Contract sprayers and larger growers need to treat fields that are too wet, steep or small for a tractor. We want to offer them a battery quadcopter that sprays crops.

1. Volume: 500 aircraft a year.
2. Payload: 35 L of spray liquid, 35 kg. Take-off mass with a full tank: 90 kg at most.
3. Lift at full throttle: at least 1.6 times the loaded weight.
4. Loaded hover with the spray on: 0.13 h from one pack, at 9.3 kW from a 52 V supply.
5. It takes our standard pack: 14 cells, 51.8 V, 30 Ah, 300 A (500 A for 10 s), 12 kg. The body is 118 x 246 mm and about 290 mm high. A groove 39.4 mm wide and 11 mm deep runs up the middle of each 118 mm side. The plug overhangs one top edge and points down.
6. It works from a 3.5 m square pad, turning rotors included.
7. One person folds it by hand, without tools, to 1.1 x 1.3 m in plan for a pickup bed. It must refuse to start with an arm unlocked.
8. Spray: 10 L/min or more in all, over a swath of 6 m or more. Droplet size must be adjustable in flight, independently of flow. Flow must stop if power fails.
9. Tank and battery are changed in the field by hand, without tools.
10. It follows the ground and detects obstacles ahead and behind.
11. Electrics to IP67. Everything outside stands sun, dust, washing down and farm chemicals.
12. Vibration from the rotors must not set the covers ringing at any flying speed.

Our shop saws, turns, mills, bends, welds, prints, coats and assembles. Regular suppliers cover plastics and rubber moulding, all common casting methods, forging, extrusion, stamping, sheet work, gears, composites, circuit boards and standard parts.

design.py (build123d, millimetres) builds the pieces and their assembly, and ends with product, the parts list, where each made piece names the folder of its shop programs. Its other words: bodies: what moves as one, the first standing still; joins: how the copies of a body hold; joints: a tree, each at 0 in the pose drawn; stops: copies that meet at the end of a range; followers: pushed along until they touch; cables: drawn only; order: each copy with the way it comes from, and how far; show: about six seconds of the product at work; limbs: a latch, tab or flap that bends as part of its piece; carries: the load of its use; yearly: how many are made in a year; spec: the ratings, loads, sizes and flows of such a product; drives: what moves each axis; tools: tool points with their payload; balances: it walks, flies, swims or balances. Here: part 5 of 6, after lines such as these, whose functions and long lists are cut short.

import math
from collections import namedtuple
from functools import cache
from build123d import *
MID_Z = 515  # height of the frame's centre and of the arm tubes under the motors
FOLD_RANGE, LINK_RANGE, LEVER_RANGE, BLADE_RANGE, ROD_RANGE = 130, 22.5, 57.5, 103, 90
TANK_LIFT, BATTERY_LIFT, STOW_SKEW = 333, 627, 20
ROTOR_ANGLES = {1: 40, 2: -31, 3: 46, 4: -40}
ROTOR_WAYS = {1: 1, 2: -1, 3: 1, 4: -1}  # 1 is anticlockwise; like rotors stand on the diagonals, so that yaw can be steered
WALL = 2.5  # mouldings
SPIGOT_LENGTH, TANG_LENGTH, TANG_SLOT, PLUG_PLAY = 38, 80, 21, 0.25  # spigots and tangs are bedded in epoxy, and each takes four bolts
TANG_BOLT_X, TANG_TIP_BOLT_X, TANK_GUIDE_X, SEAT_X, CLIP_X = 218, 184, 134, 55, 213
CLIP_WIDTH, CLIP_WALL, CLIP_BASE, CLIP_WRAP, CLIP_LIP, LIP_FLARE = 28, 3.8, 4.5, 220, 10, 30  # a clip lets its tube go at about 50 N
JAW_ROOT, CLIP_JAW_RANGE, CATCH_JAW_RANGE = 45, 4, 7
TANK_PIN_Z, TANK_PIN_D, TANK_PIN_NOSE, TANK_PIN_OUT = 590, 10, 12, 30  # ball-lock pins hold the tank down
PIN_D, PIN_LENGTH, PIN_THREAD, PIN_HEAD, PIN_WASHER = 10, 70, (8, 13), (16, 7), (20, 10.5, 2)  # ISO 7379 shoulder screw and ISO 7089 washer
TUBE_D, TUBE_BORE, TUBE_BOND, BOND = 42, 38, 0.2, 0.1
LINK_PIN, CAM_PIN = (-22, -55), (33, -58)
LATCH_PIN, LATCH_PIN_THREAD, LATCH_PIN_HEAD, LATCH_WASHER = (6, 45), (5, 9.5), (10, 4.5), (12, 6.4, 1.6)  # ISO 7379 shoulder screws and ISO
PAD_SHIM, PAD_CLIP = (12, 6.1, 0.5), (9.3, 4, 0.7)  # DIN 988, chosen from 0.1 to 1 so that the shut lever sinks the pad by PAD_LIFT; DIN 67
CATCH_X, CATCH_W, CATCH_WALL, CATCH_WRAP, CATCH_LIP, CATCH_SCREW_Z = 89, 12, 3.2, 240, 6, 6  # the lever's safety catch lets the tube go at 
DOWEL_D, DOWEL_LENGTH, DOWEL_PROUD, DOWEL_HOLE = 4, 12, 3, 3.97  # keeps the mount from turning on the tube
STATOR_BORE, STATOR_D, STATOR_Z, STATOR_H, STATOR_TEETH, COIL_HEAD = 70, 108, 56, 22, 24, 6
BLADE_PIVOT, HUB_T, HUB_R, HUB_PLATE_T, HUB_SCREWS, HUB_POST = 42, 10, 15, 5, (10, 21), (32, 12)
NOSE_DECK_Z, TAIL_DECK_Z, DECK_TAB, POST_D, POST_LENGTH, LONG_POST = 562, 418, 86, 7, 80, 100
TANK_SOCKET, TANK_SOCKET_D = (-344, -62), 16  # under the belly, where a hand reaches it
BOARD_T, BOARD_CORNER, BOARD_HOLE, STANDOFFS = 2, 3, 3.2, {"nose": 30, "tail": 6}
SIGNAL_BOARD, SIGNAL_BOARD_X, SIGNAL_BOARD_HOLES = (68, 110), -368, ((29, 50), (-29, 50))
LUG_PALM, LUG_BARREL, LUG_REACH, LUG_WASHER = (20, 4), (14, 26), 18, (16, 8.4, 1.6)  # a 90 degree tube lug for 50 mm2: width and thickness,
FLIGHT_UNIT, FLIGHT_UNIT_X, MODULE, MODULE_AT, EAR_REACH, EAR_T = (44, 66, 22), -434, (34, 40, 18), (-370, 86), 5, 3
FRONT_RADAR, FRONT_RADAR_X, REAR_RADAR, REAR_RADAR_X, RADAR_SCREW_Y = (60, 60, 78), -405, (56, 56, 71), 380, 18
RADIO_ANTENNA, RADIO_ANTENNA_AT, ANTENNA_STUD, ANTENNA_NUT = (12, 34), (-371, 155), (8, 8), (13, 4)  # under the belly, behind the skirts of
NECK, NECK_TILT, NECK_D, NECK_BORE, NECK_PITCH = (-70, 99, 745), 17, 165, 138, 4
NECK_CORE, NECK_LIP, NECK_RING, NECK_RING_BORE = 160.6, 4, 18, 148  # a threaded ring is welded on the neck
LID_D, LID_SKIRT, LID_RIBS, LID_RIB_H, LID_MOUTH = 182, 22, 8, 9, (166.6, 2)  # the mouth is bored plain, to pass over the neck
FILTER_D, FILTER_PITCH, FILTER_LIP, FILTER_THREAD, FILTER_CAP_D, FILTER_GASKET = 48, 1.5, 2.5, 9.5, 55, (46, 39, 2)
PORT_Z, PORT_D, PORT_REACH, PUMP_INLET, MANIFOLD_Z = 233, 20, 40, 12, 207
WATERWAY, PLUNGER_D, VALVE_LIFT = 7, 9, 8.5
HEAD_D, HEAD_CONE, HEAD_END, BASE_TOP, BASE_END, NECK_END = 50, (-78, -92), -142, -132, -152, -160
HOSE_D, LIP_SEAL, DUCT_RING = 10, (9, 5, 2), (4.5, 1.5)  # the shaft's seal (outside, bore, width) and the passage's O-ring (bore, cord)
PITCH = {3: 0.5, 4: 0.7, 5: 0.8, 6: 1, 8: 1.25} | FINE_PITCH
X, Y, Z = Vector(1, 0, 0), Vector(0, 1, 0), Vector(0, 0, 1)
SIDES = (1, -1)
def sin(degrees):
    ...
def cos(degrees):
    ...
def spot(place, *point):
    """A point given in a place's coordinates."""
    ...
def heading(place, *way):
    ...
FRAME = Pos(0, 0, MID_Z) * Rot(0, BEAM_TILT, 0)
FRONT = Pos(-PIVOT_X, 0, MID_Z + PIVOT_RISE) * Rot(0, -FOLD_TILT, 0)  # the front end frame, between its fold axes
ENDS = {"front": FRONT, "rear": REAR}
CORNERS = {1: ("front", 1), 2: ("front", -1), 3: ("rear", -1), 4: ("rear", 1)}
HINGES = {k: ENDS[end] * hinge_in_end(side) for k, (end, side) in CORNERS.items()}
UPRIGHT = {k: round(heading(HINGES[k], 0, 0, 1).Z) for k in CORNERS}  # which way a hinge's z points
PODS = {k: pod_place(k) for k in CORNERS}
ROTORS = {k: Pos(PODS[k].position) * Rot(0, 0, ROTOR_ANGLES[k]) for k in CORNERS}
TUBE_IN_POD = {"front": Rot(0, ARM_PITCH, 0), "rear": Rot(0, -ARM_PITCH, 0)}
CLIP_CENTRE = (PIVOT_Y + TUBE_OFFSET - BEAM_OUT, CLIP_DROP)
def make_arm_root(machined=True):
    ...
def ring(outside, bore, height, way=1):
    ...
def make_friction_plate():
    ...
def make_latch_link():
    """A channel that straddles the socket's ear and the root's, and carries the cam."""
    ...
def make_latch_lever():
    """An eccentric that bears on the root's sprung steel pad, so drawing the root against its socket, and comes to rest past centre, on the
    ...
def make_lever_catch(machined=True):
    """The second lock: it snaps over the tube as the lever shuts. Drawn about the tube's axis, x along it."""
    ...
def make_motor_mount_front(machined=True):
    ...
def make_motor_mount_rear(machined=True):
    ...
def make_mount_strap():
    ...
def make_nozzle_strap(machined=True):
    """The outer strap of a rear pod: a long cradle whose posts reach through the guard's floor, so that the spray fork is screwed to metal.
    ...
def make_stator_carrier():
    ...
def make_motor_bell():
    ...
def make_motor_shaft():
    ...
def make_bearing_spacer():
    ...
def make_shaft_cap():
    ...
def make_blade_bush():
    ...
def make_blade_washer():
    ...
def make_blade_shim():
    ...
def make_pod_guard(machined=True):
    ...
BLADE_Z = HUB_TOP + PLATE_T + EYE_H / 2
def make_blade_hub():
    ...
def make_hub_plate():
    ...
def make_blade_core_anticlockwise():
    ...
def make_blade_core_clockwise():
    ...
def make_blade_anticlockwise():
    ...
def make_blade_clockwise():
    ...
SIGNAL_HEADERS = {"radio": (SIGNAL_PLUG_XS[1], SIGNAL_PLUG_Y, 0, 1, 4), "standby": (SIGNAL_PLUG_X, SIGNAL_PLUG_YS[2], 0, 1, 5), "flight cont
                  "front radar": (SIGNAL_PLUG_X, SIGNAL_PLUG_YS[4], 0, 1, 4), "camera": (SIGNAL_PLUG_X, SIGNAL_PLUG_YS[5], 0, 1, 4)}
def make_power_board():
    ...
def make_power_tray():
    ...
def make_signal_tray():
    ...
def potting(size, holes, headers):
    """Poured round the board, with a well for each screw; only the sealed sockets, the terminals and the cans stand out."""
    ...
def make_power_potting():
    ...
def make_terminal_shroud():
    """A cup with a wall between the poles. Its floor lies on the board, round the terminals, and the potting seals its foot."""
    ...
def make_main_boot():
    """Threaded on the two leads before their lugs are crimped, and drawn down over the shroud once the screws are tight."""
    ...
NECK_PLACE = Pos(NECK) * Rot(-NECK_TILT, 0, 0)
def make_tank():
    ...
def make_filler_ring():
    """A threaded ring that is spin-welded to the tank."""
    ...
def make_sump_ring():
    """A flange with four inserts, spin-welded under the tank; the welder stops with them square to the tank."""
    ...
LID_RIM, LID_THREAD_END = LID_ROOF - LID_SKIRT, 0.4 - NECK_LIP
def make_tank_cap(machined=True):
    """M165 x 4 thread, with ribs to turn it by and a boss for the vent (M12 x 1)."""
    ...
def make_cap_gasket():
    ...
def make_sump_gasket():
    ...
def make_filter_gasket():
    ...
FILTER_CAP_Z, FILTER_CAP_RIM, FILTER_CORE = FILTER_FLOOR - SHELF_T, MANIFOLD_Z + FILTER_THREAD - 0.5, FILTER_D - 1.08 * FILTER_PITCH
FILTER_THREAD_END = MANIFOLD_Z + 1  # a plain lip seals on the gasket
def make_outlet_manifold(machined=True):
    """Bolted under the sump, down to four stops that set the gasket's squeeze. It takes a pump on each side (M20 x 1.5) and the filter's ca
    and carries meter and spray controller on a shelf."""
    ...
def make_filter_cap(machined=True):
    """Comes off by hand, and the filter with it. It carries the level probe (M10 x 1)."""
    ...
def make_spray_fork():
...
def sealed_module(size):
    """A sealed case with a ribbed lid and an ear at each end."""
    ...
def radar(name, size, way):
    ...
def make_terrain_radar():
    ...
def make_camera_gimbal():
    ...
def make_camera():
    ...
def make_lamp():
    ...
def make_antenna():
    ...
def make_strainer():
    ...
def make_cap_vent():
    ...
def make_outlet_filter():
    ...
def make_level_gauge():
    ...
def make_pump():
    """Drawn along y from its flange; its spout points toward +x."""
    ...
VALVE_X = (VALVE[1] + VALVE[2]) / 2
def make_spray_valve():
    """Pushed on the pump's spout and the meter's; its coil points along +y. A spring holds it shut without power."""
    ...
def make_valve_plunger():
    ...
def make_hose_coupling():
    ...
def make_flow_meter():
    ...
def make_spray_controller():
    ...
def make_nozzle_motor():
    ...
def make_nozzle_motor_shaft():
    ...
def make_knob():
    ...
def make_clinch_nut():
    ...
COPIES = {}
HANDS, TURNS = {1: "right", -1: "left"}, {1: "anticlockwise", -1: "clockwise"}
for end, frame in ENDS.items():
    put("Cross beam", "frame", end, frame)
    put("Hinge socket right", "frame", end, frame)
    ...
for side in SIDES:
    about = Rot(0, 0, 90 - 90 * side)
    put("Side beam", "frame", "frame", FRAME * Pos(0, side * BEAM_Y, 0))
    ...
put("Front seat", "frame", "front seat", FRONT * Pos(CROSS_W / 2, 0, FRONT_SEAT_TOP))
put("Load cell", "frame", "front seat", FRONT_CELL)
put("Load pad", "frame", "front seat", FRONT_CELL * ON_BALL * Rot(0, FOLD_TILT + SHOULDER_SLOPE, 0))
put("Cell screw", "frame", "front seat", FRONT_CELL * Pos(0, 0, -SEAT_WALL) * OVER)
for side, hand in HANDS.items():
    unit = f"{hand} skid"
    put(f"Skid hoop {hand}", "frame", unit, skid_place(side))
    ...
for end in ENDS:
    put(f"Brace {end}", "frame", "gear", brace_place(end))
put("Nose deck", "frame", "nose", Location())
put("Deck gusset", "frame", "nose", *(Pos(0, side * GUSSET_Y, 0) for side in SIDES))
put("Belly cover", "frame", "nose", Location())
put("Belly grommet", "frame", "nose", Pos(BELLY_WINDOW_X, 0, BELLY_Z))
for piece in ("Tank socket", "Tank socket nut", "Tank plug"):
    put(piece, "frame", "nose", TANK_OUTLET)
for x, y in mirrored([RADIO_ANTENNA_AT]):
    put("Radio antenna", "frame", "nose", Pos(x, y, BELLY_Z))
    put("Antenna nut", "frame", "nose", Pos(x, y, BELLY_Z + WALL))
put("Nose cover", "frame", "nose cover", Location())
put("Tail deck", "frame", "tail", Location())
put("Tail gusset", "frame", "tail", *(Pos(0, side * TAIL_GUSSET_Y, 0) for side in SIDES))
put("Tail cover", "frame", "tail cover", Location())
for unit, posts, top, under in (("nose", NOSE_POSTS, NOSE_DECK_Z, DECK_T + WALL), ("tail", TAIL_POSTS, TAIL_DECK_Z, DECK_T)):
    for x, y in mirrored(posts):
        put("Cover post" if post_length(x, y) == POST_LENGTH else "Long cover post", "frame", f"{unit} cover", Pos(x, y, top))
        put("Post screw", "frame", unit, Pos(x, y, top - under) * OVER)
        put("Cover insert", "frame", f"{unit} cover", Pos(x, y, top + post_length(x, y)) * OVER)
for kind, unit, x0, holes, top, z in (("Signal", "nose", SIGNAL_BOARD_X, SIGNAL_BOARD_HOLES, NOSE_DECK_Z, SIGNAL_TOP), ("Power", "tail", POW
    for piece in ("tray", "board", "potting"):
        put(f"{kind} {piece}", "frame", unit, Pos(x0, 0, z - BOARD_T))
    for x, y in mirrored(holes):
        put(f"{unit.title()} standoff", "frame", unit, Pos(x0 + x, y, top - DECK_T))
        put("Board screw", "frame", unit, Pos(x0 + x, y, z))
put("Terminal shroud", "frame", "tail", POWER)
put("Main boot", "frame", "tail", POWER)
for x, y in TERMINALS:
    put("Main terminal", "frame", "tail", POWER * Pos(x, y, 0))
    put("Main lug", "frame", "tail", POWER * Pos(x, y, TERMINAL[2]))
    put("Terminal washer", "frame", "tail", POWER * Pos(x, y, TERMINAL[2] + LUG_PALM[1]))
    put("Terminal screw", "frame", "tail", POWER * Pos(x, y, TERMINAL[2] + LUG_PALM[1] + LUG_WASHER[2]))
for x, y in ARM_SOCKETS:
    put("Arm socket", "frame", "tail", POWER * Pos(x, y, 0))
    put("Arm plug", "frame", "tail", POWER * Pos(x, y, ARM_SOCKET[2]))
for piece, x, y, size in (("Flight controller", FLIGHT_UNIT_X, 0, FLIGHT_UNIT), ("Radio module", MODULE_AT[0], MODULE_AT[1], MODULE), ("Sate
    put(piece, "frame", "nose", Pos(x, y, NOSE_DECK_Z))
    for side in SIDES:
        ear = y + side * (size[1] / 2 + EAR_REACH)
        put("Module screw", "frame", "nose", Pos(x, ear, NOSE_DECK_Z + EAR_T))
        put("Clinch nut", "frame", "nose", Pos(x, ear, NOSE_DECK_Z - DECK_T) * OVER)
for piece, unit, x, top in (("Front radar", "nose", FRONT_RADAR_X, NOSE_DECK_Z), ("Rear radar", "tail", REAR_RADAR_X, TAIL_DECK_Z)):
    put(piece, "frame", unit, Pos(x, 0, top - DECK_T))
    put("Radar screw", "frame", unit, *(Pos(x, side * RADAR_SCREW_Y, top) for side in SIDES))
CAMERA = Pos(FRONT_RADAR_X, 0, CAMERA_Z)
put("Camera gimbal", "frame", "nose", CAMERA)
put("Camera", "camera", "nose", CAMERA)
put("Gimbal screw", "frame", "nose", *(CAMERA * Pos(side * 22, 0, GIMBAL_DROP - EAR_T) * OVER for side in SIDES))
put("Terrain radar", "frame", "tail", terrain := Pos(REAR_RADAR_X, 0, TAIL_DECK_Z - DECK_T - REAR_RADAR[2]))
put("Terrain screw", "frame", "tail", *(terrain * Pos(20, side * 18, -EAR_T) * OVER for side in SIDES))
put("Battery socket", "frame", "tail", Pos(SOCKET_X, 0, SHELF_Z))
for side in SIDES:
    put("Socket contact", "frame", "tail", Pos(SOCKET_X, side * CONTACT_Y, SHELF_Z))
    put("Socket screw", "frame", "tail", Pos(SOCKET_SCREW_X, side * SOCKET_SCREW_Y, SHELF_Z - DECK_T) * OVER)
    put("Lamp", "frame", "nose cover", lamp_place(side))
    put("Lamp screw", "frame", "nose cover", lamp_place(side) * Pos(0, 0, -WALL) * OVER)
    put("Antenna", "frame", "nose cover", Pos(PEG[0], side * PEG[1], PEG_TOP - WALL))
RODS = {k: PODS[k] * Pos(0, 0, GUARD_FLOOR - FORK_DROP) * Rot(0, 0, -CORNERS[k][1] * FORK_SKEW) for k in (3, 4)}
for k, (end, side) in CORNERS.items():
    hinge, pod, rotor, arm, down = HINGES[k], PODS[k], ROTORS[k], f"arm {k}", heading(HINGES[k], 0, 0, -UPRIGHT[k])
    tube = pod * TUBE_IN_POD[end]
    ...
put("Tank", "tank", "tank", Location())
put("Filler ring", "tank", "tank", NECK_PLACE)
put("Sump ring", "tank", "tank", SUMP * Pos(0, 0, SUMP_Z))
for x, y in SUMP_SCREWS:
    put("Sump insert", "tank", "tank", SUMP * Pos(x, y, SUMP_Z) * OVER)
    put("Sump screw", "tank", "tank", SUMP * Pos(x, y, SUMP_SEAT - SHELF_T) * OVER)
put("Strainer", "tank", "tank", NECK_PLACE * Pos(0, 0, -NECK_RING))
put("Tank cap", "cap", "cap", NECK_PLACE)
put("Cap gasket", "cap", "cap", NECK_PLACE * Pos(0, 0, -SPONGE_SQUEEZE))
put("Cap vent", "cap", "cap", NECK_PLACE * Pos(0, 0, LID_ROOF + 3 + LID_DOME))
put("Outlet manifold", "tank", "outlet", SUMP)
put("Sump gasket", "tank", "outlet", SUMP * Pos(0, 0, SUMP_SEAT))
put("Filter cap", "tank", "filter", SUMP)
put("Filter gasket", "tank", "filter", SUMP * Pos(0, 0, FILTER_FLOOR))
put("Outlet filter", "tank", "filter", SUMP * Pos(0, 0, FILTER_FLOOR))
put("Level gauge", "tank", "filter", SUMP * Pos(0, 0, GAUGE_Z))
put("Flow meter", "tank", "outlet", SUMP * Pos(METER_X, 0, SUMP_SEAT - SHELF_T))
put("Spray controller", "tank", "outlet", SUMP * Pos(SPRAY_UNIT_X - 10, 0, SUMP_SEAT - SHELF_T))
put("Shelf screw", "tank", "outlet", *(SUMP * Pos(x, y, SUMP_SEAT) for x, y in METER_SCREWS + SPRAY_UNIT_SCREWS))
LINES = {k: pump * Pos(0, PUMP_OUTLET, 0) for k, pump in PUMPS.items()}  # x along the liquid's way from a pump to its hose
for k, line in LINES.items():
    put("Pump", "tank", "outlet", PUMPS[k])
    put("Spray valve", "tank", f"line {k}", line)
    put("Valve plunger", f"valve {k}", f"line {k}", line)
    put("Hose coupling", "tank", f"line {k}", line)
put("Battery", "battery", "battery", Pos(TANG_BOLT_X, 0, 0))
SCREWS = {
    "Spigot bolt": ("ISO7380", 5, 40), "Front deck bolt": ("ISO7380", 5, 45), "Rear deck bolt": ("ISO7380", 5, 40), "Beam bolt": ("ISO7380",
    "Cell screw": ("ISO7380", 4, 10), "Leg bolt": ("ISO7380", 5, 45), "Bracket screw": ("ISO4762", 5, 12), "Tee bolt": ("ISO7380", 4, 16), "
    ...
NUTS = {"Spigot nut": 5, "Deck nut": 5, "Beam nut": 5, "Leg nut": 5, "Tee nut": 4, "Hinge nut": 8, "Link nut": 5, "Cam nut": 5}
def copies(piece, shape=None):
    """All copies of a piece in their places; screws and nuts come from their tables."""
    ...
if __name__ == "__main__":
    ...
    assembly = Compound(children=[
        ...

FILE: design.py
        *copies("Signal tray", make_signal_tray()),  # Signal tray
        *copies("Signal potting", potting(SIGNAL_BOARD, SIGNAL_BOARD_HOLES, SIGNAL_HEADERS)),  # Signal potting
        *copies("Nose standoff", make_standoff("nose")),  # Nose standoff
        *copies("Tail standoff", make_standoff("tail")),  # Tail standoff
        *copies("Board screw"),  # Board screw
        *copies("Power board", make_power_board()),  # Power board
        *copies("Power tray", make_power_tray()),  # Power tray
        *copies("Power potting", make_power_potting()),  # Power potting
        *copies("Main boot", make_main_boot()),  # Main boot
        *copies("Terminal shroud", make_terminal_shroud()),  # Terminal shroud
        *copies("Main terminal", make_main_terminal()),  # Main terminal
        *copies("Main lug", make_main_lug()),  # Main lug
        *copies("Terminal washer", ring(*LUG_WASHER)),  # Terminal washer
        *copies("Terminal screw"),  # Terminal screw
        *copies("Arm socket", make_arm_socket()),  # Arm socket
        *copies("Arm plug", make_arm_plug()),  # Arm plug
        *copies("Flight controller", sealed_module(FLIGHT_UNIT)),  # Flight controller
        *copies("Module screw"),  # Module screw
        *copies("Clinch nut", make_clinch_nut()),  # Clinch nut
        *copies("Radio module", sealed_module(MODULE)),  # Radio module
        *copies("Satellite receiver", sealed_module(MODULE)),  # Satellite receiver
        *copies("Front radar", radar("Front radar", FRONT_RADAR, -1)),  # Front radar
        *copies("Radar screw"),  # Radar screw
        *copies("Rear radar", radar("Rear radar", REAR_RADAR, 1)),  # Rear radar
        *copies("Camera gimbal", make_camera_gimbal()),  # Camera gimbal
        *copies("Camera", make_camera()),  # Camera
        *copies("Gimbal screw"),  # Gimbal screw
        *copies("Terrain radar", make_terrain_radar()),  # Terrain radar
        *copies("Terrain screw"),  # Terrain screw
        *copies("Battery socket", make_battery_socket()),  # Battery socket
        *copies("Socket contact", make_socket_contact()),  # Socket contact
        *copies("Socket screw"),  # Socket screw
        *copies("Lamp", make_lamp()),  # Lamp
        *copies("Lamp screw"),  # Lamp screw
        *copies("Antenna", make_antenna()),  # Antenna
        *copies("Radio antenna", make_radio_antenna()),  # Radio antenna
        *copies("Antenna nut", make_antenna_nut()),  # Antenna nut
        *copies("Lock sensor", make_lock_sensor()),  # Lock sensor
        *copies("Sensor screw"),  # Sensor screw
        *copies("Arm root", make_arm_root()),  # Arm root
        *copies("Root liner", make_root_liner()),  # Root liner
        *copies("Hinge bush", make_hinge_bush()),  # Hinge bush
        *copies("Latch pad", make_latch_pad()),  # Latch pad
        *copies("Latch spring", make_latch_spring()),  # Latch spring
        *copies("Pad shim", ring(*PAD_SHIM)),  # Pad shim
        *copies("Pad clip", make_pad_clip()),  # Pad clip
        *copies("Latch bush", make_latch_bush()),  # Latch bush
        *copies("Latch washer", ring(*LATCH_WASHER)),  # Latch washer
        *copies("Arm tube right", make_arm_tube_right()),  # Arm tube right
        *copies("Collar screw"),  # Collar screw
        *copies("Friction plate", make_friction_plate()),  # Friction plate
        *copies("Hinge bolt", make_hinge_bolt()),  # Hinge bolt
        *copies("Hinge washer", ring(*PIN_WASHER)),  # Hinge washer
        *copies("Hinge nut"),  # Hinge nut
        *copies("Latch link", make_latch_link()),  # Latch link
        *copies("Latch lever", make_latch_lever()),  # Latch lever
        *copies("Lever catch", make_lever_catch()),  # Lever catch
        *copies("Catch screw"),  # Catch screw
        *copies("Link bolt", make_latch_bolt()),  # Link bolt
        *copies("Link nut"),  # Link nut
        *copies("Cam bolt", make_latch_bolt()),  # Cam bolt
        *copies("Cam nut"),  # Cam nut
        *copies("Motor mount front", make_motor_mount_front()),  # Motor mount front
        *copies("Mount dowel", make_mount_dowel()),  # Mount dowel
        *copies("Mount strap", make_mount_strap()),  # Mount strap
        *copies("Nozzle strap", make_nozzle_strap()),  # Nozzle strap
        *copies("Strap screw"),  # Strap screw
        *copies("Stator carrier", make_stator_carrier()),  # Stator carrier
        *copies("Stator", make_stator()),  # Stator
        *copies("Motor screw"),  # Motor screw
        *copies("Speed controller", make_speed_controller()),  # Speed controller
        *copies("Controller plug", make_controller_plug()),  # Controller plug
        *copies("Controller screw"),  # Controller screw
        *copies("Bearing outer ring", make_bearing_outer()),  # Bearing outer ring
        *copies("Bearing inner ring", make_bearing_inner()),  # Bearing inner ring
        *copies("Bearing spacer", make_bearing_spacer()),  # Bearing spacer

        *copies("Preload washer", make_preload_washer()),  # Preload washer
        *copies("Motor shaft", make_motor_shaft()),  # Motor shaft
        *copies("Motor bell", make_motor_bell()),  # Motor bell
        *copies("Magnet ring", make_magnet_ring()),  # Magnet ring
        *copies("Shaft cap", make_shaft_cap()),  # Shaft cap
        *copies("Shaft screw"),  # Shaft screw
        *copies("Pod guard", make_pod_guard()),  # Pod guard
        *copies("Guard screw"),  # Guard screw
        *copies("Blade hub", make_blade_hub()),  # Blade hub
        *copies("Hub plate", make_hub_plate()),  # Hub plate
        *copies("Hub screw"),  # Hub screw
        *copies("Blade anticlockwise", make_blade_anticlockwise()),  # Blade anticlockwise
        *copies("Blade core anticlockwise", make_blade_core_anticlockwise()),  # Blade core anticlockwise
        *copies("Blade bush", make_blade_bush()),  # Blade bush
        *copies("Blade washer", make_blade_washer()),  # Blade washer
        *copies("Blade shim", make_blade_shim()),  # Blade shim
        *copies("Wave washer", make_wave_washer()),  # Wave washer
        *copies("Blade bolt"),  # Blade bolt
        *copies("Arm tube left", make_arm_tube_left()),  # Arm tube left
        *copies("Blade clockwise", make_blade_clockwise()),  # Blade clockwise
        *copies("Blade core clockwise", make_blade_core_clockwise()),  # Blade core clockwise
        *copies("Motor mount rear", make_motor_mount_rear()),  # Motor mount rear
        *copies("Spray fork", make_spray_fork()),  # Spray fork
        *copies("Cable bush", make_cable_bush()),  # Cable bush
        *copies("Fork screw"),  # Fork screw
        *copies("Rod bolt"),  # Rod bolt
        *copies("Knob", make_knob()),  # Knob
        *copies("Spray rod", make_spray_rod()),  # Spray rod
        *copies("Rod plug", make_rod_plug()),  # Rod plug
        *copies("Nozzle housing", make_nozzle_housing()),  # Nozzle housing
        *copies("Nozzle base", make_nozzle_base()),  # Nozzle base
        *copies("Nozzle motor", make_nozzle_motor()),  # Nozzle motor
        *copies("Shaft seal", make_shaft_seal()),  # Shaft seal
        *copies("Hose clip", make_hose_clip()),  # Hose clip
        *copies("Passage seal", make_o_ring(*DUCT_RING)),  # Passage seal
        *copies("Nozzle motor screw"),  # Nozzle motor screw
        *copies("Housing screw"),  # Housing screw
        *copies("Nozzle motor shaft", make_nozzle_motor_shaft()),  # Nozzle motor shaft
        *copies("Spray disc", make_spray_disc()),  # Spray disc
        *copies("Disc ring", make_disc_ring()),  # Disc ring
        *copies("Disc screw"),  # Disc screw
        *copies("Tank", make_tank()),  # Tank
        *copies("Filler ring", make_filler_ring()),  # Filler ring
        *copies("Sump ring", make_sump_ring()),  # Sump ring
        *copies("Sump insert", make_insert()),  # Sump insert
        *copies("Sump screw"),  # Sump screw
        *copies("Strainer", make_strainer()),  # Strainer
        *copies("Tank cap", make_tank_cap()),  # Tank cap
        *copies("Cap gasket", make_cap_gasket()),  # Cap gasket
        *copies("Cap vent", make_cap_vent()),  # Cap vent
        *copies("Outlet manifold", make_outlet_manifold()),  # Outlet manifold
        *copies("Sump gasket", make_sump_gasket()),  # Sump gasket
        *copies("Filter cap", make_filter_cap()),  # Filter cap
        *copies("Filter gasket", make_filter_gasket()),  # Filter gasket
        *copies("Outlet filter", make_outlet_filter()),  # Outlet filter
        *copies("Level gauge", make_level_gauge()),  # Level gauge
        *copies("Flow meter", make_flow_meter()),  # Flow meter
        *copies("Spray controller", make_spray_controller()),  # Spray controller
        *copies("Shelf screw"),  # Shelf screw
        *copies("Pump", make_pump()),  # Pump
        *copies("Spray valve", make_spray_valve()),  # Spray valve
        *copies("Valve plunger", make_valve_plunger()),  # Valve plunger
        *copies("Hose coupling", make_hose_coupling()),  # Hose coupling
        *copies("Battery", make_battery()),  # Battery
    ])


# ======== The product
def named(piece, unit=None, body=None):
    return [c.name for c in COPIES[piece] if unit in (None, c.unit) and body in (None, c.body)]


def one(piece, unit=None, body=None):
    return named(piece, unit, body)[0]


def blade_shots(k, body):
    return [one(f"{piece} {TURNS[ROTOR_WAYS[k]]}", body=body) for piece in ("Blade", "Blade core")]


def xyz(vector):
    return [round(v, 4) for v in vector]


def thread(male, d, pitch, start, end):
    return {"male": male, "d": d, "pitch": pitch, "from": xyz(start), "to": xyz(end)}


def made(material, finish, **more):
    return {"material": material, "finish": finish, **more}


def bought(name, grams, finish="black plastic", **more):
    return {"bought": name, "grams": grams, "finish": finish, **more}


BLACK, NYLON, BLUE = "black paint", "black plastic", "#a5c4e0 plastic"
CASTING = "aluminium A356"
BAR, STRONG, STAINLESS = "aluminium 6061-T6", "aluminium 7075-T6", "stainless steel 304"
MOTOR = "frameless outrunner motor 108 x 22, 60 rpm/V, 52 V, 150 A peak, 5 kW, with windings and lead joints potted in resin"
NOZZLE_DRIVE = "sealed brushless nozzle motor with CAN driver 52 V 300 W, 0 to 12000 rpm, 0.2 N m"
PACK_SOCKET = "sealed socket 61 V 300 A, 500 A for 10 s, with floating blades, two 50 mm2 leads, CAN pins with their lead, and the keeper of the pack's catch"
SPRAY_VALVE = "normally closed solenoid valve with stainless plunger, FKM seals and push-in ports for 10 mm, 12 V 4 W, 7 mm bore, 4 bar"
ARM_POLES = "2 poles of 80 A (130 A for 10 s) and 3 for signals, IP67"
RADIO_AERIAL = "sealed screw-mount dipole antenna 2.4 and 5.8 GHz, IP67, with M8 nut and coaxial lead"
PANEL_SOCKET = "sealed panel socket M16 x 1, 6 poles, 8 A, IP67, with nut"
LOAD_CELL = "button load cell 500 N 5 V with swivel pad"
PIECES = {
    "Side beam": made(BAR, BLACK), "Cross beam": made(BAR, BLACK), "Hinge socket right": made(CASTING, BLACK), "Hinge socket left": made(CASTING, BLACK),
    "Arm clip": made("PA6-GF30", NYLON), "Battery guide": made("PA6-GF30", NYLON), "Tank guide": made("PA6-GF30", "#5a5a5c plastic"),
    "Tank seat": made(BAR, BLACK), "Front seat": made(BAR, BLACK),
    "Tank bracket": made("aluminium 5052-H32", BLACK), "Pin bush": made(BAR, BLACK),
    "Skid hoop right": made(BAR, BLACK), "Skid hoop left": made(BAR, BLACK), "Foot": made("rubber EPDM", "black rubber"),
    "Leg bracket front": made(CASTING, BLACK), "Leg bracket rear": made(CASTING, BLACK), "Brace front": made(BAR, BLACK), "Brace rear": made(BAR, BLACK),
    "Tee half A": made("PA6-GF30", NYLON), "Tee half B": made("PA6-GF30", NYLON),
    "Arm root": made(CASTING, BLACK), "Friction plate": made("acetal (POM)", NYLON), "Lever catch": made("PA6", "#e3c51a plastic"),
    "Latch link": made(STAINLESS, "#2c3a52 paint"), "Latch lever": made(STRONG, "#2c3a52 anodised aluminium"),
    "Motor mount front": made(CASTING, BLACK), "Motor mount rear": made(CASTING, BLACK), "Mount strap": made("aluminium A380", BLACK), "Nozzle strap": made(CASTING, BLACK),
    "Stator carrier": made(BAR, BLACK), "Motor bell": made(BAR, BLACK), "Motor shaft": made("stainless steel 420", "steel"),
    "Bearing spacer": made("stainless steel 303", "steel"), "Shaft cap": made(STRONG, BLACK), "Pod guard": made("PA6", NYLON),
    "Blade hub": made(STRONG, BLACK), "Hub plate": made(STRONG, BLACK), "Blade bush": made("stainless steel 303", "steel"), "Blade washer": made("acetal (POM)", NYLON),
    "Blade shim": made(STAINLESS, "steel"), "Blade anticlockwise": made("PA6-GF30", NYLON), "Blade clockwise": made("PA6-GF30", NYLON),
    "Blade core anticlockwise": made("PA6-GF30", NYLON), "Blade core clockwise": made("PA6-GF30", NYLON),
    "Nose cover": made("ASA", BLUE), "Belly cover": made("ASA", BLUE), "Tail cover": made("ASA", BLUE),
    "Nose deck": made("aluminium 5052-H32", BLACK), "Tail deck": made("aluminium 5052-H32", BLACK), "Deck gusset": made("aluminium 5052-H32", BLACK),
    "Tail gusset": made("aluminium 5052-H32", BLACK), "Terminal shroud": made("PA6-GF30 V0", NYLON), "Main boot": made("rubber EPDM", "black rubber"),
    "Power board": made("FR4", "black plastic"), "Signal board": made("FR4", "green plastic"), "Power tray": made("PA6-GF30", NYLON), "Signal tray": made("PA6-GF30", NYLON),
    "Tank": made("HDPE", "#e6e6e4 plastic"),
    "Filler ring": made("HDPE", "#e6e6e4 plastic", threads=[thread(True, NECK_D, NECK_PITCH, (0, 0, -NECK_LIP), (0, 0, -NECK_RING))]),
    "Sump ring": made("HDPE", "#e6e6e4 plastic"),
    "Tank cap": made("PP", NYLON, threads=[thread(False, NECK_D, NECK_PITCH, (0, 0, LID_RIM + LID_MOUTH[1]), (0, 0, LID_THREAD_END))]),
    "Outlet manifold": made("PP-GF30", NYLON, threads=[thread(True, FILTER_D, FILTER_PITCH, (0, 0, MANIFOLD_Z + FILTER_LIP), (0, 0, MANIFOLD_Z + FILTER_THREAD))]),
    "Filter cap": made("PP-GF30", NYLON, threads=[thread(False, FILTER_D, FILTER_PITCH, (0, 0, FILTER_CAP_RIM), (0, 0, FILTER_THREAD_END))]),
    "Cap gasket": made("foam", "black rubber"),  # closed-cell EPDM sponge
    "Sump gasket": made("rubber EPDM", "black rubber"), "Filter gasket": made("rubber EPDM", "black rubber"),
    "Spray fork": made(BAR, BLACK), "Spray rod": made(BAR, BLACK), "Nozzle housing": made("PA6-GF30", NYLON), "Nozzle base": made(BAR, BLACK),
    "Spray disc": made("PA6", NYLON), "Disc ring": made("PA6", NYLON),

    **{f"Arm tube {hand}": bought(f"roll-wrapped carbon fibre tube 42 x 38, cut to 698 and drilled, {hand}", 270, "#1c1c1e plastic", material="carbon fibre") for hand in HANDS.values()},
    "Mount dowel": {"bought": f"ISO2338 {DOWEL_D}x{DOWEL_LENGTH}", "material": STAINLESS}, "Hinge washer": {"bought": f"ISO7089 M{PIN_D}", "material": STAINLESS},
    "Wave washer": bought("spring wave washer 13 x 24 x 0.5, 1.8 high free", 1.2, "steel", material="stainless spring steel 301", flexible=True),
    "Preload washer": bought("bearing preload wave washer 26.5 x 31.5 x 0.3, 3 high free", 0.5, "steel", material="stainless spring steel 301", flexible=True),
    "Hinge bolt": bought("hardened and ground shoulder screw ISO 7379 10 x 70, M8, 12.9, zinc-nickel plated", 56, "blackened steel", material="alloy steel 42CrMo4",
                         threads=[thread(True, PIN_THREAD[0], PITCH[PIN_THREAD[0]], (0, 0, -PIN_LENGTH), (0, 0, -PIN_LENGTH - PIN_THREAD[1]))]),
    "Hinge bush": bought("wrapped bronze plain bearing bush 10 x 12 x 15", 4.5, "brass", material="phosphor bronze"),
    **{piece: bought("hardened and ground shoulder screw ISO 7379 6 x 45, M5, 12.9, zinc-nickel plated", 14, "blackened steel", material="alloy steel 42CrMo4",
                     threads=[thread(True, LATCH_PIN_THREAD[0], PITCH[LATCH_PIN_THREAD[0]], (0, 0, -LATCH_PIN[1]), (0, 0, -LATCH_PIN[1] - LATCH_PIN_THREAD[1]))]) for piece in ("Link bolt", "Cam bolt")},
    "Latch bush": bought("wrapped bronze plain bearing bush 6 x 8 x 10", 1.9, "brass", material="phosphor bronze"), "Latch washer": {"bought": f"ISO7089 M{LATCH_PIN[0]}", "material": STAINLESS},
    "Latch pad": bought("hardened stainless headed pin 6 x 17 with clip groove, head 12 x 3", 6, "steel", material="stainless steel 420"),
    "Latch spring": bought("stack of nine stainless disc springs DIN 2093 A 12.5, 3 x 3, 7.2 high free", 4.5, "steel", material="stainless spring steel 301"),
    "Pad shim": bought("shim ring DIN 988 6 x 12 x 0.5", 0.3, "steel", material="stainless spring steel 301"), "Pad clip": {"bought": f"DIN6799 {PAD_CLIP[1]}", "flexible": True},
    "Spigot liner": bought("rectangular rubber cable sleeve 23 x 21 x 48", 4.5, "black rubber", material="rubber"),
    "Wing pad": bought("self-adhesive EPDM buffer 20 x 12 x 20, 60 Shore A", 5, "black rubber", material="rubber EPDM"),
    "Root liner": bought("oval rubber cable sleeve 33 x 22 x 14", 1.7, "black rubber", material="rubber"),
    "Stator": bought(MOTOR, 790), "Magnet ring": bought(MOTOR, 310, "steel"),
    "Bearing outer ring": {"bought": "BEARING 6002"}, "Bearing inner ring": {"bought": "BEARING 6002"},
    "Speed controller": bought("potted motor controller 14S 61 V, 80 A, 150 A peak, CAN, with a sealed socket and a four-pole outlet: 12 A, fused, and CAN", 260, BLACK, material="aluminium"),
    "Controller plug": bought(f"sealed keyed plug with latch, {ARM_POLES}", 14), "Arm plug": bought(f"sealed keyed angled plug with latch and crimped contacts, {ARM_POLES}", 18),
    "Arm socket": bought(f"sealed keyed board socket, {ARM_POLES}", 12),
    "Lock sensor": bought("sealed flat inductive proximity sensor 12 V, 1.5 mm on aluminium", 5), "Load cell": bought(LOAD_CELL, 14, "steel"), "Load pad": bought(LOAD_CELL, 9, "steel"),
    "Beam sleeve": bought("aluminium spacer 8 x 5.3 x 18", 1.4, "aluminium", material="aluminium"), "Deck sleeve": bought("aluminium spacer 8 x 5.3 x 28", 2.1, "aluminium", material="aluminium"),
    "Guide sleeve": bought("flanged aluminium compression limiter 8 x 5.3 x 3", 0.5, "aluminium", material="aluminium"),
    "Cable bush": bought("rubber cable bush 5.5 x 3 for an 8 hole", 0.1, "black rubber", material="rubber"), "Rod plug": bought("rubber plug for a 14 bore, flush", 0.7, "black rubber", material="rubber"),
    **{f"{kind} potting": bought("soft, clear two-part polyurethane potting compound", grams, "clear", material="rubber PU") for kind, grams in (("Power", 75), ("Signal", 60))},
    "Main terminal": bought("tinned brass press-fit terminal bush M8, 36 pins, 500 A", 26, "steel", material="brass C360"),
    "Main lug": bought("tinned copper tube lug 50 mm2, 90 degrees, M8, crimped", 32, "steel", material="copper"), "Terminal washer": {"bought": "ISO7089 M8", "material": STAINLESS},
    "Radio antenna": bought(RADIO_AERIAL, 9, threads=[thread(True, ANTENNA_STUD[0], 1, (0, 0, 0), (0, 0, ANTENNA_STUD[1]))]),
    "Antenna nut": bought(RADIO_AERIAL, 1, threads=[thread(False, ANTENNA_STUD[0], 1, (0, 0, 0), (0, 0, ANTENNA_NUT[1]))]),
    "Tank socket": bought(PANEL_SOCKET, 9, threads=[thread(True, TANK_SOCKET_D, 1, (0, 0, WALL), (0, 0, -SOCKET_NOSE))]),
    "Tank socket nut": bought(PANEL_SOCKET, 1, threads=[thread(False, TANK_SOCKET_D, 1, (0, 0, 0), (0, 0, -SOCKET_NUT[1]))]),
    "Tank plug": bought("sealed keyed plug with screw ring M16 x 1, 6 poles, 8 A, IP67", 14, threads=[thread(False, TANK_SOCKET_D, 1, (0, 0, -TANK_PLUG[1]), (0, 0, -SOCKET_NOSE))]),
    "Grommet": bought("oval rubber grommet 42 x 34", 2, "black rubber", material="rubber"), "Belly grommet": bought("oval rubber grommet 40 x 16", 1.5, "black rubber", material="rubber"),
    "Battery": bought("lithium-polymer pack 14S 51.8 V 30 Ah 300 A, 500 A for 10 s, in a hard case with catch, power switch, fuse, protection, thermistors, shunt and CAN gauge", 12000, "#4c4c4e plastic"),
    "Battery socket": bought(PACK_SOCKET, 115, "#3a3a3c plastic"), "Socket contact": bought(PACK_SOCKET, 17, "copper", material="copper"),
    "Flight controller": bought("sealed flight controller 12 V 4 W with a standby input to 61 V, two CAN buses, damped gyroscopes, compass and barometer", 95, "#55585c paint"),
    "Radio module": bought("sealed radio link 12 V 3 W, 2.4 and 5.8 GHz, with two antenna ports and an Ethernet port for video", 40, "#55585c paint"), "Satellite receiver": bought("sealed dual RTK receiver 5 V 1 W", 40, "#55585c paint"),
    "Front radar": bought("obstacle radar 24 GHz 12 V 2 W, forward", 130), "Rear radar": bought("obstacle radar 24 GHz 12 V 2 W, rearward", 120),
    "Terrain radar": bought("terrain radar 77 GHz 12 V 2 W", 80),
    "Camera gimbal": bought("1080p Ethernet camera on a tilt servo 12 V 3 W", 45), "Camera": bought("1080p Ethernet camera on a tilt servo 12 V 3 W", 35, "#3a3a3c plastic"),
    "Lamp": bought("twin LED lamp 12 V 4 W", 22), "Antenna": bought("helical satellite antenna", 15),
    **{piece: bought(f"hexagon spacer M4 x {length}, male and female", length / 10, "aluminium", material="aluminium", threads=[thread(True, 4, PITCH[4], (0, 0, length), (0, 0, length + POST_STUD))])
       for piece, length in (("Cover post", POST_LENGTH), ("Long cover post", LONG_POST))},
    "Cover insert": {"bought": "INSERT M4x8"}, "Sump insert": {"bought": "INSERT M4x8"}, "Clinch nut": {"bought": "CLINCH M3"},
    **{f"{unit.title()} standoff": {"bought": f"STANDOFF M3x{length}"} for unit, length in STANDOFFS.items()},
    "Strainer": bought("filler strainer basket 138", 35, "#2f6fb5 plastic", material="PP"), "Outlet filter": bought("stainless mesh filter 37 x 45, 50 mesh", 10, "steel"),
    "Cap vent": bought("breather valve M12 x 1 with O-ring, opens inward at 5 mbar, 30 L/min", 3, threads=[thread(True, 12, 1, (0, 0, 0), (0, 0, -6))]),
    "Level gauge": bought("sealed capacitive level probe 8 x 110, M10 x 1, with O-ring and plug, 5 V", 18, threads=[thread(True, 10, 1, (0, 0, 0), (0, 0, 8))]),
    "Pump": bought("brushless impeller pump with magnetic coupling, swivel inlet with O-ring and plain 10 mm outlet, 52 V 80 W, 10 L/min at 2 bar", 210,
                   threads=[thread(True, PORT_D, 1.5, (0, 0, 0), (0, -PUMP_INLET, 0))]),
    "Flow meter": bought("two-channel electromagnetic flow meter with 10 mm spouts, 12 V, 0.3 to 12 L/min", 140),
    "Spray valve": bought(SPRAY_VALVE, 48), "Valve plunger": bought(SPRAY_VALVE, 9, "steel", material="stainless steel 430"),
    "Hose coupling": bought("dry-break quick coupling with FKM seals, 10 mm spout to hose 10 x 7", 8),
    "Spray controller": bought("potted spray controller for two pumps and two valves, 52 V 5 A, CAN", 70),
    "Nozzle motor": bought(NOZZLE_DRIVE, 95, "steel"), "Nozzle motor shaft": bought(NOZZLE_DRIVE, 10, "steel"),
    "Shaft seal": bought("rotary lip seal 5 x 9 x 2, FKM", 0.2, "black rubber", material="rubber FKM"), "Passage seal": {"bought": "ORING 4.5x1.5", "material": "rubber FKM"},
    "Hose clip": bought("stainless ear clamp 10 on the end of a hose 10 x 7", 2, "black rubber", material="rubber EPDM"),
    "Knob": bought("star knob M5, through", 7, threads=[thread(False, 5, PITCH[5], (0, 0, 0), (0, 0, 10))]),
    "Tank pin": bought("stainless ball-lock pin 10, grip 15, with button and cord", 40, "steel"),
    **{piece: {"bought": f"{standard} M{d}x{length}", "material": STAINLESS, "finish": "blackened steel"} for piece, (standard, d, length) in SCREWS.items()},
    **{piece: {"bought": f"ISO10511 M{d}", "material": STAINLESS, "finish": "steel"} for piece, d in NUTS.items()},
}
for piece, entry in PIECES.items():
    if "bought" not in entry:
        entry["folder"] = piece.lower().replace(" ", "_")
for piece, holes in BOUGHT_HOLES.items():
    PIECES[piece]["threads"] = PIECES[piece].get("threads", []) + [thread(False, h.d, PITCH[h.d], h.at, Vector(h.at) + Vector(h.along) * h.tap) for h in holes]

BODIES = {"frame": []}
for row in COPIES.values():
    for copy in row:
        BODIES.setdefault(copy.body, []).append(copy.name)


def hinge_joint(name, on, moves, place, way=(0, 0, 1), **more):
    return {"name": name, "type": "hinge", "on": on, "moves": moves, "at": xyz(place.position), "axis": xyz(heading(place, *way)), **more}


def stop(joint, at, a, b):
    return {"joint": joint, "at": at, "between": [a, b]}


def jaws(name, copy, by, centre, width, wall, opens):
    """The two sprung jaws of a snap ring that opens toward +y; the tube pushes them apart on its way in and out."""
    place = next(c.place for row in COPIES.values() for c in row if c.name == copy)
    for way, jaw in zip(SIDES, ("upper", "lower")):
        root = Vector(0, *centre) + Vector(0, -cos(JAW_ROOT), way * sin(JAW_ROOT)) * (TUBE_D + wall) / 2
        corners = [(-width, root.Y - 0.8 * wall, root.Z), (width, centre[0] + TUBE_D, centre[1] + way * TUBE_D)]
        LIMBS.append({"name": f"{name} {jaw}", "of": copy, "box": [xyz(map(end, *corners)) for end in (min, max)],
                      "at": xyz(spot(place, *root)), "axis": xyz(heading(place, way, 0, 0)), "range": [0, opens]})
        FOLLOWERS.append({"joint": f"{name} {jaw}", "between": [f"{name} {jaw}", by], "toward": -1})


JOINS, JOINTS, STOPS, DRIVES, LIMBS, FOLLOWERS, STOWED = [], [], [], [], [], [], {}

for k, (end, side) in CORNERS.items():
    arm, motor, spins, hinge = f"arm {k}", f"motor {k}", f"rotor {k}", HINGES[k]
    socket, root, tube = one(f"Hinge socket {HANDS[side]}", end), one("Arm root", arm), one(f"Arm tube {HANDS[side]}", arm)
    link, lever, catch = (one(p, f"latch {k}") for p in ("Latch link", "Latch lever", "Lever catch"))
    mount, clip = one(f"Motor mount {end}", motor), named("Arm clip")[(side < 0) * 2 + (end == "rear")]
    carrier, shaft, bell, stator, magnets = (one(p, motor) for p in ("Stator carrier", "Motor shaft", "Motor bell", "Stator", "Magnet ring"))
    JOINS += [[tube, root, "glue"], [one("Root liner", arm), root, "glue"], [mount, tube, "clamp"], [one("Mount dowel", motor), mount, "press"]]
    JOINS += [[socket, named("Side beam")[side < 0], "glue"], [socket, one("Cross beam", end), "glue"], [named("Spigot liner", end)[side < 0], socket, "glue"]]
    JOINS += [[name, lever, "press"] for name in named("Latch bush", f"latch {k}")] + [[name, socket, "press"] for name in named("Latch bush", body="frame")[2 * k - 2:2 * k]]
    JOINS += [[one("Pad clip", arm), one("Latch pad", arm), "snap"], [one("Controller plug", motor), one("Speed controller", motor), "press"]]
    for bush, plate in zip(named("Hinge bush", arm), named("Friction plate", arm)):
        JOINS += [[bush, root, "press"], [plate, bush, "press"]]
    JOINS += [[stator, carrier, "glue"], [magnets, bell, "glue"], [shaft, bell, "press"]]
    JOINS += [[strap, tube, "clamp"] for strap in named("Mount strap", arm) + named("Nozzle strap", arm)]
    JOINS += [[one("Bearing outer ring", motor), carrier, "press"]] + [[race, shaft, "press"] for race in named("Bearing inner ring", motor)]

    out = heading(PODS[k], 1, 0, 0)
    across = (math.degrees(math.atan2(out.Y, out.X)) + 90 + UPRIGHT[k] * STOW_SKEW - ROTOR_ANGLES[k] + 180) % 360 - 180  # the folded blades lie along the arm, a little outboard
    stowed = {f"lever {k}": LEVER_RANGE, f"link {k}": LINK_RANGE, spins: round(across), f"blade {k}a": 90, f"blade {k}b": -90}
    if k in RODS:
        stowed[f"spray rod {k}"] = ROD_RANGE
    STOWED |= stowed
    JOINTS += [hinge_joint(f"fold {k}", "frame", arm, hinge, range=[0, FOLD_RANGE], after=stowed, holds_by=[one("Friction plate", arm), socket]),
               hinge_joint(f"link {k}", "frame", f"link {k}", hinge * Pos(*LINK_PIN, 0), (0, 0, -1), range=[0, LINK_RANGE], after={f"lever {k}": LEVER_RANGE}, holds_by="hand"),
               hinge_joint(f"lever {k}", f"link {k}", f"lever {k}", hinge * Pos(*CAM_PIN, 0), (0, 0, -1), range=[0, LEVER_RANGE], holds_by=[catch, tube]),
               hinge_joint(spins, arm, spins, ROTORS[k] * Pos(0, 0, STATOR_Z))]
    STOPS += [stop(f"fold {k}", 0, root, socket), stop(f"fold {k}", FOLD_RANGE, tube, clip),
              stop(f"link {k}", LINK_RANGE, link, socket), stop(f"lever {k}", 0, lever, root), stop(f"lever {k}", LEVER_RANGE, lever, link)]
    jaws(f"clip {k}", clip, tube, CLIP_CENTRE, CLIP_WIDTH, CLIP_WALL, CLIP_JAW_RANGE)
    jaws(f"catch {k}", catch, tube, (0, 0), CATCH_W, CATCH_WALL, CATCH_JAW_RANGE)
    # 0.159 N m an ampere, at 80 and 150 A. A loaded hover takes 10.1 N m at 1660 rpm; 2300 rpm takes 20 N m and lifts 350 N, with the blades' twist counted.
    DRIVES.append({"joint": spins, "by": [stator, magnets], "rated": 12.7, "peak": 23.8, "speed": 13800, "brake": False})
    for n, (letter, angle) in enumerate((("a", 0), ("b", 180))):
        name = f"blade {k}{letter}"
        skin, core = blade_shots(k, name)
        JOINS.append([skin, core, "overmould"])
        JOINTS.append(hinge_joint(name, spins, name, ROTORS[k] * Rot(0, 0, angle) * Pos(BLADE_PIVOT, 0, BLADE_Z), range=[-BLADE_RANGE, BLADE_RANGE],
                                  holds_by=[named("Blade shim", f"propeller {k}")[n], skin]))
    if k in RODS:
        stem, disc, nozzle = f"spray rod {k}", f"disc {k}", f"nozzle {k}"
        fork, rod_name, housing = one("Spray fork", f"guard {k}"), one("Spray rod", nozzle), one("Nozzle housing", nozzle)
        JOINS += [[rod_name, housing, "glue"], [one("Hose clip", nozzle), housing, "clamp"], [one("Shaft seal", nozzle), one("Nozzle base", nozzle), "press"],
                  [one("Disc ring", nozzle), one("Spray disc", nozzle), "weld"], [one("Cable bush", nozzle), rod_name, "press"], [one("Rod plug", nozzle), rod_name, "press"]]
        JOINTS += [hinge_joint(stem, arm, stem, RODS[k], (0, 1, 0), range=[0, ROD_RANGE], holds_by=[fork, rod_name]), hinge_joint(disc, stem, disc, RODS[k] * Pos(0, 0, BASE_TOP + 12))]
        STOPS += [stop(stem, 0, rod_name, fork), stop(stem, ROD_RANGE, rod_name, fork)]
        DRIVES.append({"joint": disc, "by": [one("Nozzle motor", nozzle), one("Nozzle motor shaft", nozzle)], "rated": 0.2, "peak": 0.35, "speed": 72000, "brake": False})  # 6 L/min take 0.19 N m
        name, (valve, plunger, coupling) = f"valve {k}", (one(p, f"line {k}") for p in ("Spray valve", "Valve plunger", "Hose coupling"))
        JOINS += [[valve, named("Pump")[side > 0], "press"], [valve, "Flow meter-1", "press"], [coupling, "Flow meter-1", "press"]]
        JOINTS.append({**hinge_joint(name, "tank", name, LINES[k] * Pos(VALVE_X, 0, 0), (0, 1, 0), range=[0, VALVE_LIFT]), "type": "slide"})
        STOPS += [stop(name, at, plunger, valve) for at in (0, VALVE_LIFT)]
        DRIVES.append({"joint": name, "by": [valve, plunger], "rated": 8, "peak": 12, "speed": 300, "brake": False})
TANK_PINS = {f"{hand} tank pin": TANK_PIN_OUT for hand in HANDS.values()}
for name, pin, bush, bracket in zip(TANK_PINS, COPIES["Tank pin"], named("Pin bush"), named("Tank bracket")):
    JOINS.append([bush, bracket, "weld"])
    JOINTS.append({**hinge_joint(name, "frame", name, pin.place, range=[0, TANK_PIN_OUT], comes_out=True, holds_by=[pin.name, bush]), "type": "slide"})
    STOPS.append(stop(name, 0, pin.name, bush))
JOINTS += [hinge_joint("camera", "frame", "camera", CAMERA, (0, 1, 0), range=[-90, 20]),
           {"name": "tank", "type": "slide", "on": "frame", "moves": "tank", "at": [NECK[0], 0, MID_Z], "axis": [0, 0, 1], "range": [0, TANK_LIFT], "comes_out": True, "after": TANK_PINS, "holds_by": "hand"},
           {"name": "battery", "type": "slide", "on": "frame", "moves": "battery", "at": [TANG_BOLT_X, 0, MID_Z], "axis": [0, 0, 1], "range": [0, BATTERY_LIFT], "comes_out": True},
           {**hinge_joint("cap", "tank", "cap", NECK_PLACE, range=[0, 1440], comes_out=True), "type": "screw", "pitch": NECK_PITCH}]
STOPS += [stop("tank", 0, "Tank-1", "Load pad-1"), stop("battery", 0, "Battery-1", "Battery guide-1")]
DRIVES.append({"joint": "camera", "by": ["Camera gimbal-1", "Camera-1"], "rated": 0.1, "peak": 0.2, "speed": 90, "brake": False})
for unit, deck_name in (("nose", "Nose deck-1"), ("tail", "Tail deck-1")):
    JOINS += [[name, deck_name, "press"] for name in named(f"{unit.title()} standoff") + named("Clinch nut", unit)]
    JOINS += [[name, f"{unit.title()} cover-1", "press"] for name in named("Cover insert", f"{unit} cover")]  # melted in
for end in ENDS:
    JOINS += [[name, one("Cross beam", end), "snap"] for name in named("Grommet", end)]
for hand in HANDS.values():
    JOINS += [[name, f"Skid hoop {hand}-1", "press"] for name in named("Foot", f"{hand} skid")]  # stretched on
JOINS += [[name, "Nose deck-1", "weld"] for name in named("Deck gusset")] + [[name, "Tail deck-1", "weld"] for name in named("Tail gusset")]
JOINS += [[name, "Sump ring-1", "press"] for name in named("Sump insert")]
JOINS += [[f"{kind} potting-1", f"{kind} tray-1", "glue"] for kind in ("Power", "Signal")] + [["Terminal shroud-1", "Power potting-1", "glue"], ["Main boot-1", "Terminal shroud-1", "press"]]
JOINS += [[name, "Power board-1", "press"] for name in named("Main terminal")] + [[name, "Power board-1", "solder"] for name in named("Arm socket")]
JOINS += [[plug, socket, "press"] for plug, socket in zip(named("Arm plug"), named("Arm socket"))]
JOINS += [[pad, guide, "glue"] for pad, guide in zip(named("Wing pad"), named("Battery guide"))]
JOINS += [["Belly grommet-1", "Belly cover-1", "snap"], ["Cap gasket-1", "Tank cap-1", "press"]]
JOINS += [[name, "Nose cover-1", "glue"] for name in named("Antenna")] + [["Strainer-1", "Tank-1", "rests"], ["Filler ring-1", "Tank-1", "weld"], ["Sump ring-1", "Tank-1", "weld"]]


# ---- Order of assembly
def fit(piece, unit=None, way=(0, 0, 1), travel=None, pick=slice(None)):
    """Steps that put a unit's copies of a piece, each coming from that way in its own coordinates."""
    steps = {}
    for copy in [c for c in COPIES[piece] if unit in (None, c.unit)][pick]:
        steps.setdefault(tuple(xyz(heading(copy.place, *way))), []).append(copy.name)
    travel = travel or (SCREWS[piece][2] + 3 if piece in SCREWS else 14 if piece in NUTS else 40)
    return [{"put": names, "from": list(way), "travel": travel} for way, names in steps.items()]


def singly(steps):
    return [step | {"put": [name]} for step in steps for name in step["put"]]


def first(piece, unit=None):
    return [{"put": [one(piece, unit)]}]


def group(name, steps, way, travel):
    return [{"group": name, "steps": steps}, {"put": [f"@{name}"], "from": xyz(Vector(way)), "travel": travel}]


def fasten(unit, *pieces):
    return [step for piece in pieces for step in fit(piece, unit)]


BELOW = (0, 0, -1)


def end_frame(end):
    steps = [*first("Cross beam", end), *fit("Grommet", end, travel=8), *fit("Deck sleeve", end, travel=32)]
    for n, (side, hand) in enumerate(HANDS.items()):
        corner = next(k for k in CORNERS if CORNERS[k] == (end, side))
        bushes = fit("Latch bush", end, travel=12, pick=slice(2, 4) if corner % 2 == 0 else slice(2))
        socket = [*first(f"Hinge socket {hand}", end), *bushes, *fit("Spigot liner", end, BELOW, 50, slice(n, n + 1))]
        steps += group(f"socket {corner}", socket, heading(ENDS[end], 0, side, 0), 45)
    return [*steps, *fasten(end, "Spigot bolt", "Spigot nut")]


def deck_fixing(end):
    return [*fasten(end, f"{end.title()} deck bolt", "Deck nut"), *fasten(f"{end} tabs", "Spigot bolt", "Spigot nut")]


def seat_steps(piece, unit):
    return [*first(piece, unit), {"put": [one("Load cell", unit), one("Load pad", unit)], "from": [0, 0, 1], "travel": 40}, *fit("Cell screw", unit)]


def skid_steps(hand):
    unit = f"{hand} skid"
    return [*first(f"Skid hoop {hand}"), *({"put": [foot], "along": f"Skid hoop {hand}-1"} for foot in named("Foot", unit)),
            *fit("Leg bracket front", unit, BELOW, 45), *fit("Leg bracket rear", unit, BELOW, 45), *fasten(unit, "Leg bolt", "Leg nut")]


def tee_steps(toward):
    """The halves that lie on one side of the braces."""
    return [{"put": [c.name], "from": xyz(heading(c.place, 0, way, 0)), "travel": 20}
            for half, way in (("A", 1), ("B", -1)) for c in COPIES[f"Tee half {half}"] if heading(c.place, 0, way, 0).X * toward > 0]


def deck_steps(unit, radar_name):
    return [*fit(f"{unit.title()} standoff", unit, BELOW, STANDOFFS[unit] + 2), *fit("Clinch nut", unit, travel=5), *fit(radar_name, unit, BELOW), *fit("Radar screw", unit)]


def board_steps(kind, unit, *parts):
    board_with_parts = [*first(f"{kind} board"), *(step for part in parts for step in fit(part, travel=20))]
    potted = [*first(f"{kind} tray"), *group(f"{kind.lower()} circuit", board_with_parts, Z, 12), {"put": [f"{kind} potting-1"], "in_place": "poured"}]
    return [*group(f"{kind.lower()} module", potted, Z, 30), *fit("Board screw", unit)]


NOSE_STEPS = [*first("Nose deck"), *fit("Deck gusset", way=heading(FRONT, 0, 0, 1)), *deck_steps("nose", "Front radar"), *fasten("nose", "Flight controller", "Radio module", "Satellite receiver", "Module screw"),
              *group("belly", [*first("Belly cover"), *fit("Belly grommet", travel=8), *fit("Tank socket", travel=20), *fit("Tank socket nut", way=BELOW, travel=20),
                               *fit("Radio antenna", way=BELOW, travel=12), *fit("Antenna nut", travel=20)], BELOW, 90),
              {"put": ["Camera gimbal-1", "Camera-1"], "from": list(BELOW), "travel": 30}, *fit("Gimbal screw")]
TAIL_STEPS = [*first("Tail deck"), *fit("Tail gusset"), *deck_steps("tail", "Rear radar"), *fit("Terrain radar", way=BELOW), *fit("Terrain screw"),
              {"put": ["Battery socket-1", *named("Socket contact")], "from": [0, 0, 1], "travel": 40}, *fit("Socket screw")]
POWER_STEPS = [*board_steps("Power", "tail", "Main terminal", "Arm socket", "Terminal shroud"), *fasten("tail", "Main lug", "Terminal washer", "Terminal screw", "Main boot")]


def cover_steps(end):
    return [*first(f"{end.title()} cover"), *fit("Cover insert", f"{end} cover", travel=160), *(step for post in ("Cover post", "Long cover post") for step in fit(post, f"{end} cover", BELOW, 160))]


def motor_steps(k):
    unit, low, high = f"motor {k}", slice(0, 1), slice(1, 2)
    races = list(zip(named("Bearing outer ring", unit), named("Bearing inner ring", unit)))
    bell = [*first("Motor bell", unit), *fit("Motor shaft", unit, BELOW, 60), *fit("Magnet ring", unit, BELOW), *fit("Shaft cap", unit, pick=low), *fit("Shaft screw", unit, pick=low)]
    return [*first("Stator carrier", unit), {"put": list(races[0]), "from": list(BELOW), "travel": 20}, *fasten(unit, "Bearing spacer", "Preload washer"), {"put": list(races[1]), "from": [0, 0, 1], "travel": 12},
            *fit("Stator", unit), *group(f"bell {k}", bell, Z, 50), *fit("Shaft cap", unit, pick=high), *fit("Shaft screw", unit, pick=high),
            *fit(f"Motor mount {CORNERS[k][0]}", unit, BELOW), *fit("Mount dowel", unit, BELOW, 30), *fit("Motor screw", unit),
            *group(f"controller {k}", [*first("Speed controller", unit), *fit("Controller plug", unit, BELOW, 15)], Z, 40), *fit("Controller screw", unit)]


def nozzle_steps(k):
    unit = f"nozzle {k}"
    stem = [*first("Nozzle housing", unit), *fit("Spray rod", unit, travel=25), *fit("Cable bush", unit, travel=8), *fit("Rod plug", unit, travel=10), *fit("Hose clip", unit, travel=20)]
    return [*first("Nozzle base", unit), *fasten(unit, "Shaft seal", "Passage seal"), {"put": [one("Nozzle motor", unit), one("Nozzle motor shaft", unit)], "from": [0, 0, 1], "travel": 45},
            *fit("Nozzle motor screw", unit), *group(f"stem {k}", stem, Z, 60), *fit("Housing screw", unit),
            *group(f"discs {k}", [*first("Spray disc", unit), *fit("Disc ring", unit)], BELOW, 15), *fit("Disc screw", unit)]


def arm_steps(k):
    unit, guard = f"arm {k}", f"guard {k}"
    steps = [*first("Arm root", unit), *fit("Hinge bush", unit, travel=18), *fit("Friction plate", unit, travel=5), *fit("Root liner", unit, BELOW, 18),
             *fasten(unit, "Pad shim", "Latch spring"), *fit("Latch pad", unit, travel=22), *fit("Pad clip", unit, (-1, 0, 0), 10),
             *fit(f"Arm tube {HANDS[CORNERS[k][1]]}", unit, (1, 0, 0), 70), *fit("Lock sensor", unit, (0, -1, 0), 20), *fasten(unit, "Collar screw", "Sensor screw"),
             *group(f"motor {k}", motor_steps(k), heading(PODS[k] * TUBE_IN_POD[CORNERS[k][0]], 0, 0, 1), 40),
             *fit("Mount strap", unit, BELOW, 25), *fit("Nozzle strap", unit, BELOW, 25), *fit("Strap screw", unit), *fit("Pod guard", guard, BELOW, 85), *fit("Guard screw", unit)]
    if k not in RODS:
        return steps
    return [*steps, *fit("Spray fork", guard, BELOW), *fit("Fork screw", guard), *group(f"nozzle {k}", nozzle_steps(k), BELOW, 30), *fasten(unit, "Rod bolt", "Knob")]


def pin_steps(name, k):
    unit = f"{name} {k}"
    return [*fit("Latch washer", unit, travel=10), *fit(f"{name} bolt", unit, travel=LATCH_PIN[1] + LATCH_PIN_THREAD[1] + 3), *fit(f"{name} nut", unit)]


def hang_arm(k):
    arm, latch, propeller, hinge = f"arm {k}", f"latch {k}", f"propeller {k}", HINGES[k]
    cam = group(f"cam {k}", [*first("Latch lever", latch), *fit("Latch bush", latch, travel=12)], heading(hinge, 1, 0, 0), 30)
    lever = [*first("Latch link", latch), *cam, *pin_steps("Cam", k), *fit("Lever catch", latch, (0, 1, 0), 20), *fit("Catch screw", latch)]
    moulded = []
    for name in (f"blade {k}a", f"blade {k}b"):
        skin, core = blade_shots(k, name)
        moulded += group(name, [{"put": [core]}, {"put": [skin], "from": [0, 0, 1], "travel": 20}], Z, 40)
    blades = [*first("Blade hub", propeller), *fasten(propeller, "Blade washer", "Blade bush"), *moulded, *fasten(propeller, "Blade shim", "Wave washer", "Hub plate", "Blade bolt")]
    return [*group(arm, arm_steps(k), heading(hinge, 1, 0, 0), 40), *fit("Hinge washer", arm, travel=10), *fit("Hinge bolt", arm, travel=PIN_LENGTH + PIN_THREAD[1] + 3), *fit("Hinge nut", arm),
            {"group": latch, "steps": lever}, {"put": [f"@{latch}"], "path": [xyz(heading(hinge, *move, 0)) for move in ((0, -17), (40, 0), (0, -28))]}, *pin_steps("Link", k), *group(propeller, blades, Z, 20), *fit("Hub screw", propeller)]


OUTLET_STEPS = [*first("Outlet manifold"), *fit("Sump gasket", travel=10), *fit("Pump", way=(0, 1, 0), travel=15),
                *({"put": [one("Spray valve", f"line {k}"), one("Valve plunger", f"line {k}")], "from": [1, 0, 0], "travel": 15} for k in LINES),
                *fit("Flow meter", way=(1, 0, 0)), *fit("Hose coupling", way=(1, 0, 0), travel=15), *fit("Spray controller", way=BELOW), *fit("Shelf screw")]
FILTER_STEPS = [*first("Filter cap"), *fit("Filter gasket", travel=12), *fit("Level gauge", way=BELOW, travel=115), *fit("Outlet filter", travel=120)]
CAP_STEPS = [*first("Tank cap"), *fit("Cap gasket", way=BELOW, travel=25), *fit("Cap vent", travel=10)]
TANK_STEPS = [*first("Tank"), *fit("Filler ring"), *fit("Sump ring", way=BELOW), *fit("Sump insert", travel=12), *group("outlet", OUTLET_STEPS, BELOW, 30), *fit("Sump screw"),
              *group("filter", FILTER_STEPS, BELOW, 115), *fit("Strainer", travel=70), *group("cap", CAP_STEPS, heading(NECK_PLACE, 0, 0, 1), 25)]
ALONG_BEAM, DOWN_HINGE = heading(FRAME, 1, 0, 0), heading(FRONT, 0, 0, -1)
ORDER = [
    *end_frame("front"), *fit("Side beam", way=(1, 0, 0), travel=TANG_LENGTH + 5), *group("rear end", end_frame("rear"), ALONG_BEAM, TANG_LENGTH + 5),
    *group("tail", TAIL_STEPS, X, 50), *deck_fixing("rear"),
    *singly(fit("Beam sleeve", travel=22)), *fit("Battery guide", way=(0, -1, 0)), *fit("Tank guide", way=(0, -1, 0), travel=10), *fit("Arm clip", way=(0, 1, 0)),
    *(step for side in SIDES for step in group(f"tank bracket {side}", [*first("Tank bracket", f"tank bracket {side}"), *fit("Pin bush", f"tank bracket {side}", travel=15)], Y * side, 30)),
    *(step for side in SIDES for step in group(f"seat {side}", seat_steps("Tank seat", f"seat {side}"), -Y * side, 30)), *fit("Guide sleeve", travel=50),
    *fasten(None, "Beam bolt", "Tang bolt"), *fit("Beam nut", travel=60),
    *group("right skid", skid_steps("right"), DOWN_HINGE, 30), *group("left skid", skid_steps("left"), DOWN_HINGE, 30), *singly(fit("Bracket screw")),
    *tee_steps(-1), *(step for end in ENDS for step in fit(f"Brace {end}", way=(1, 0, 0), travel=30)), *tee_steps(1), *fasten("gear", "Tee bolt", "Brace bolt", "Shin bolt", "Tee nut"),
    *group("front seat", seat_steps("Front seat", "front seat"), heading(FRONT, 1, 0, 0), 20), *group("nose", NOSE_STEPS, -X, 40), *deck_fixing("front"),
    *board_steps("Signal", "nose"), *POWER_STEPS, *(step for k in CORNERS for step in hang_arm(k)), *fit("Arm plug", travel=12),
    *group("nose cover", [*cover_steps("nose"), *fit("Antenna", way=BELOW, travel=45), *fasten("nose cover", "Lamp", "Lamp screw")], Z, 180),
    *fit("Wing pad"), *group("tail cover", cover_steps("tail"), Z, 180), *singly(fit("Post screw", travel=100)),
    *group("tank", TANK_STEPS, Z, 420), *fit("Tank pin", travel=30), *fit("Tank plug", way=BELOW, travel=15), *fit("Battery", travel=300),
]
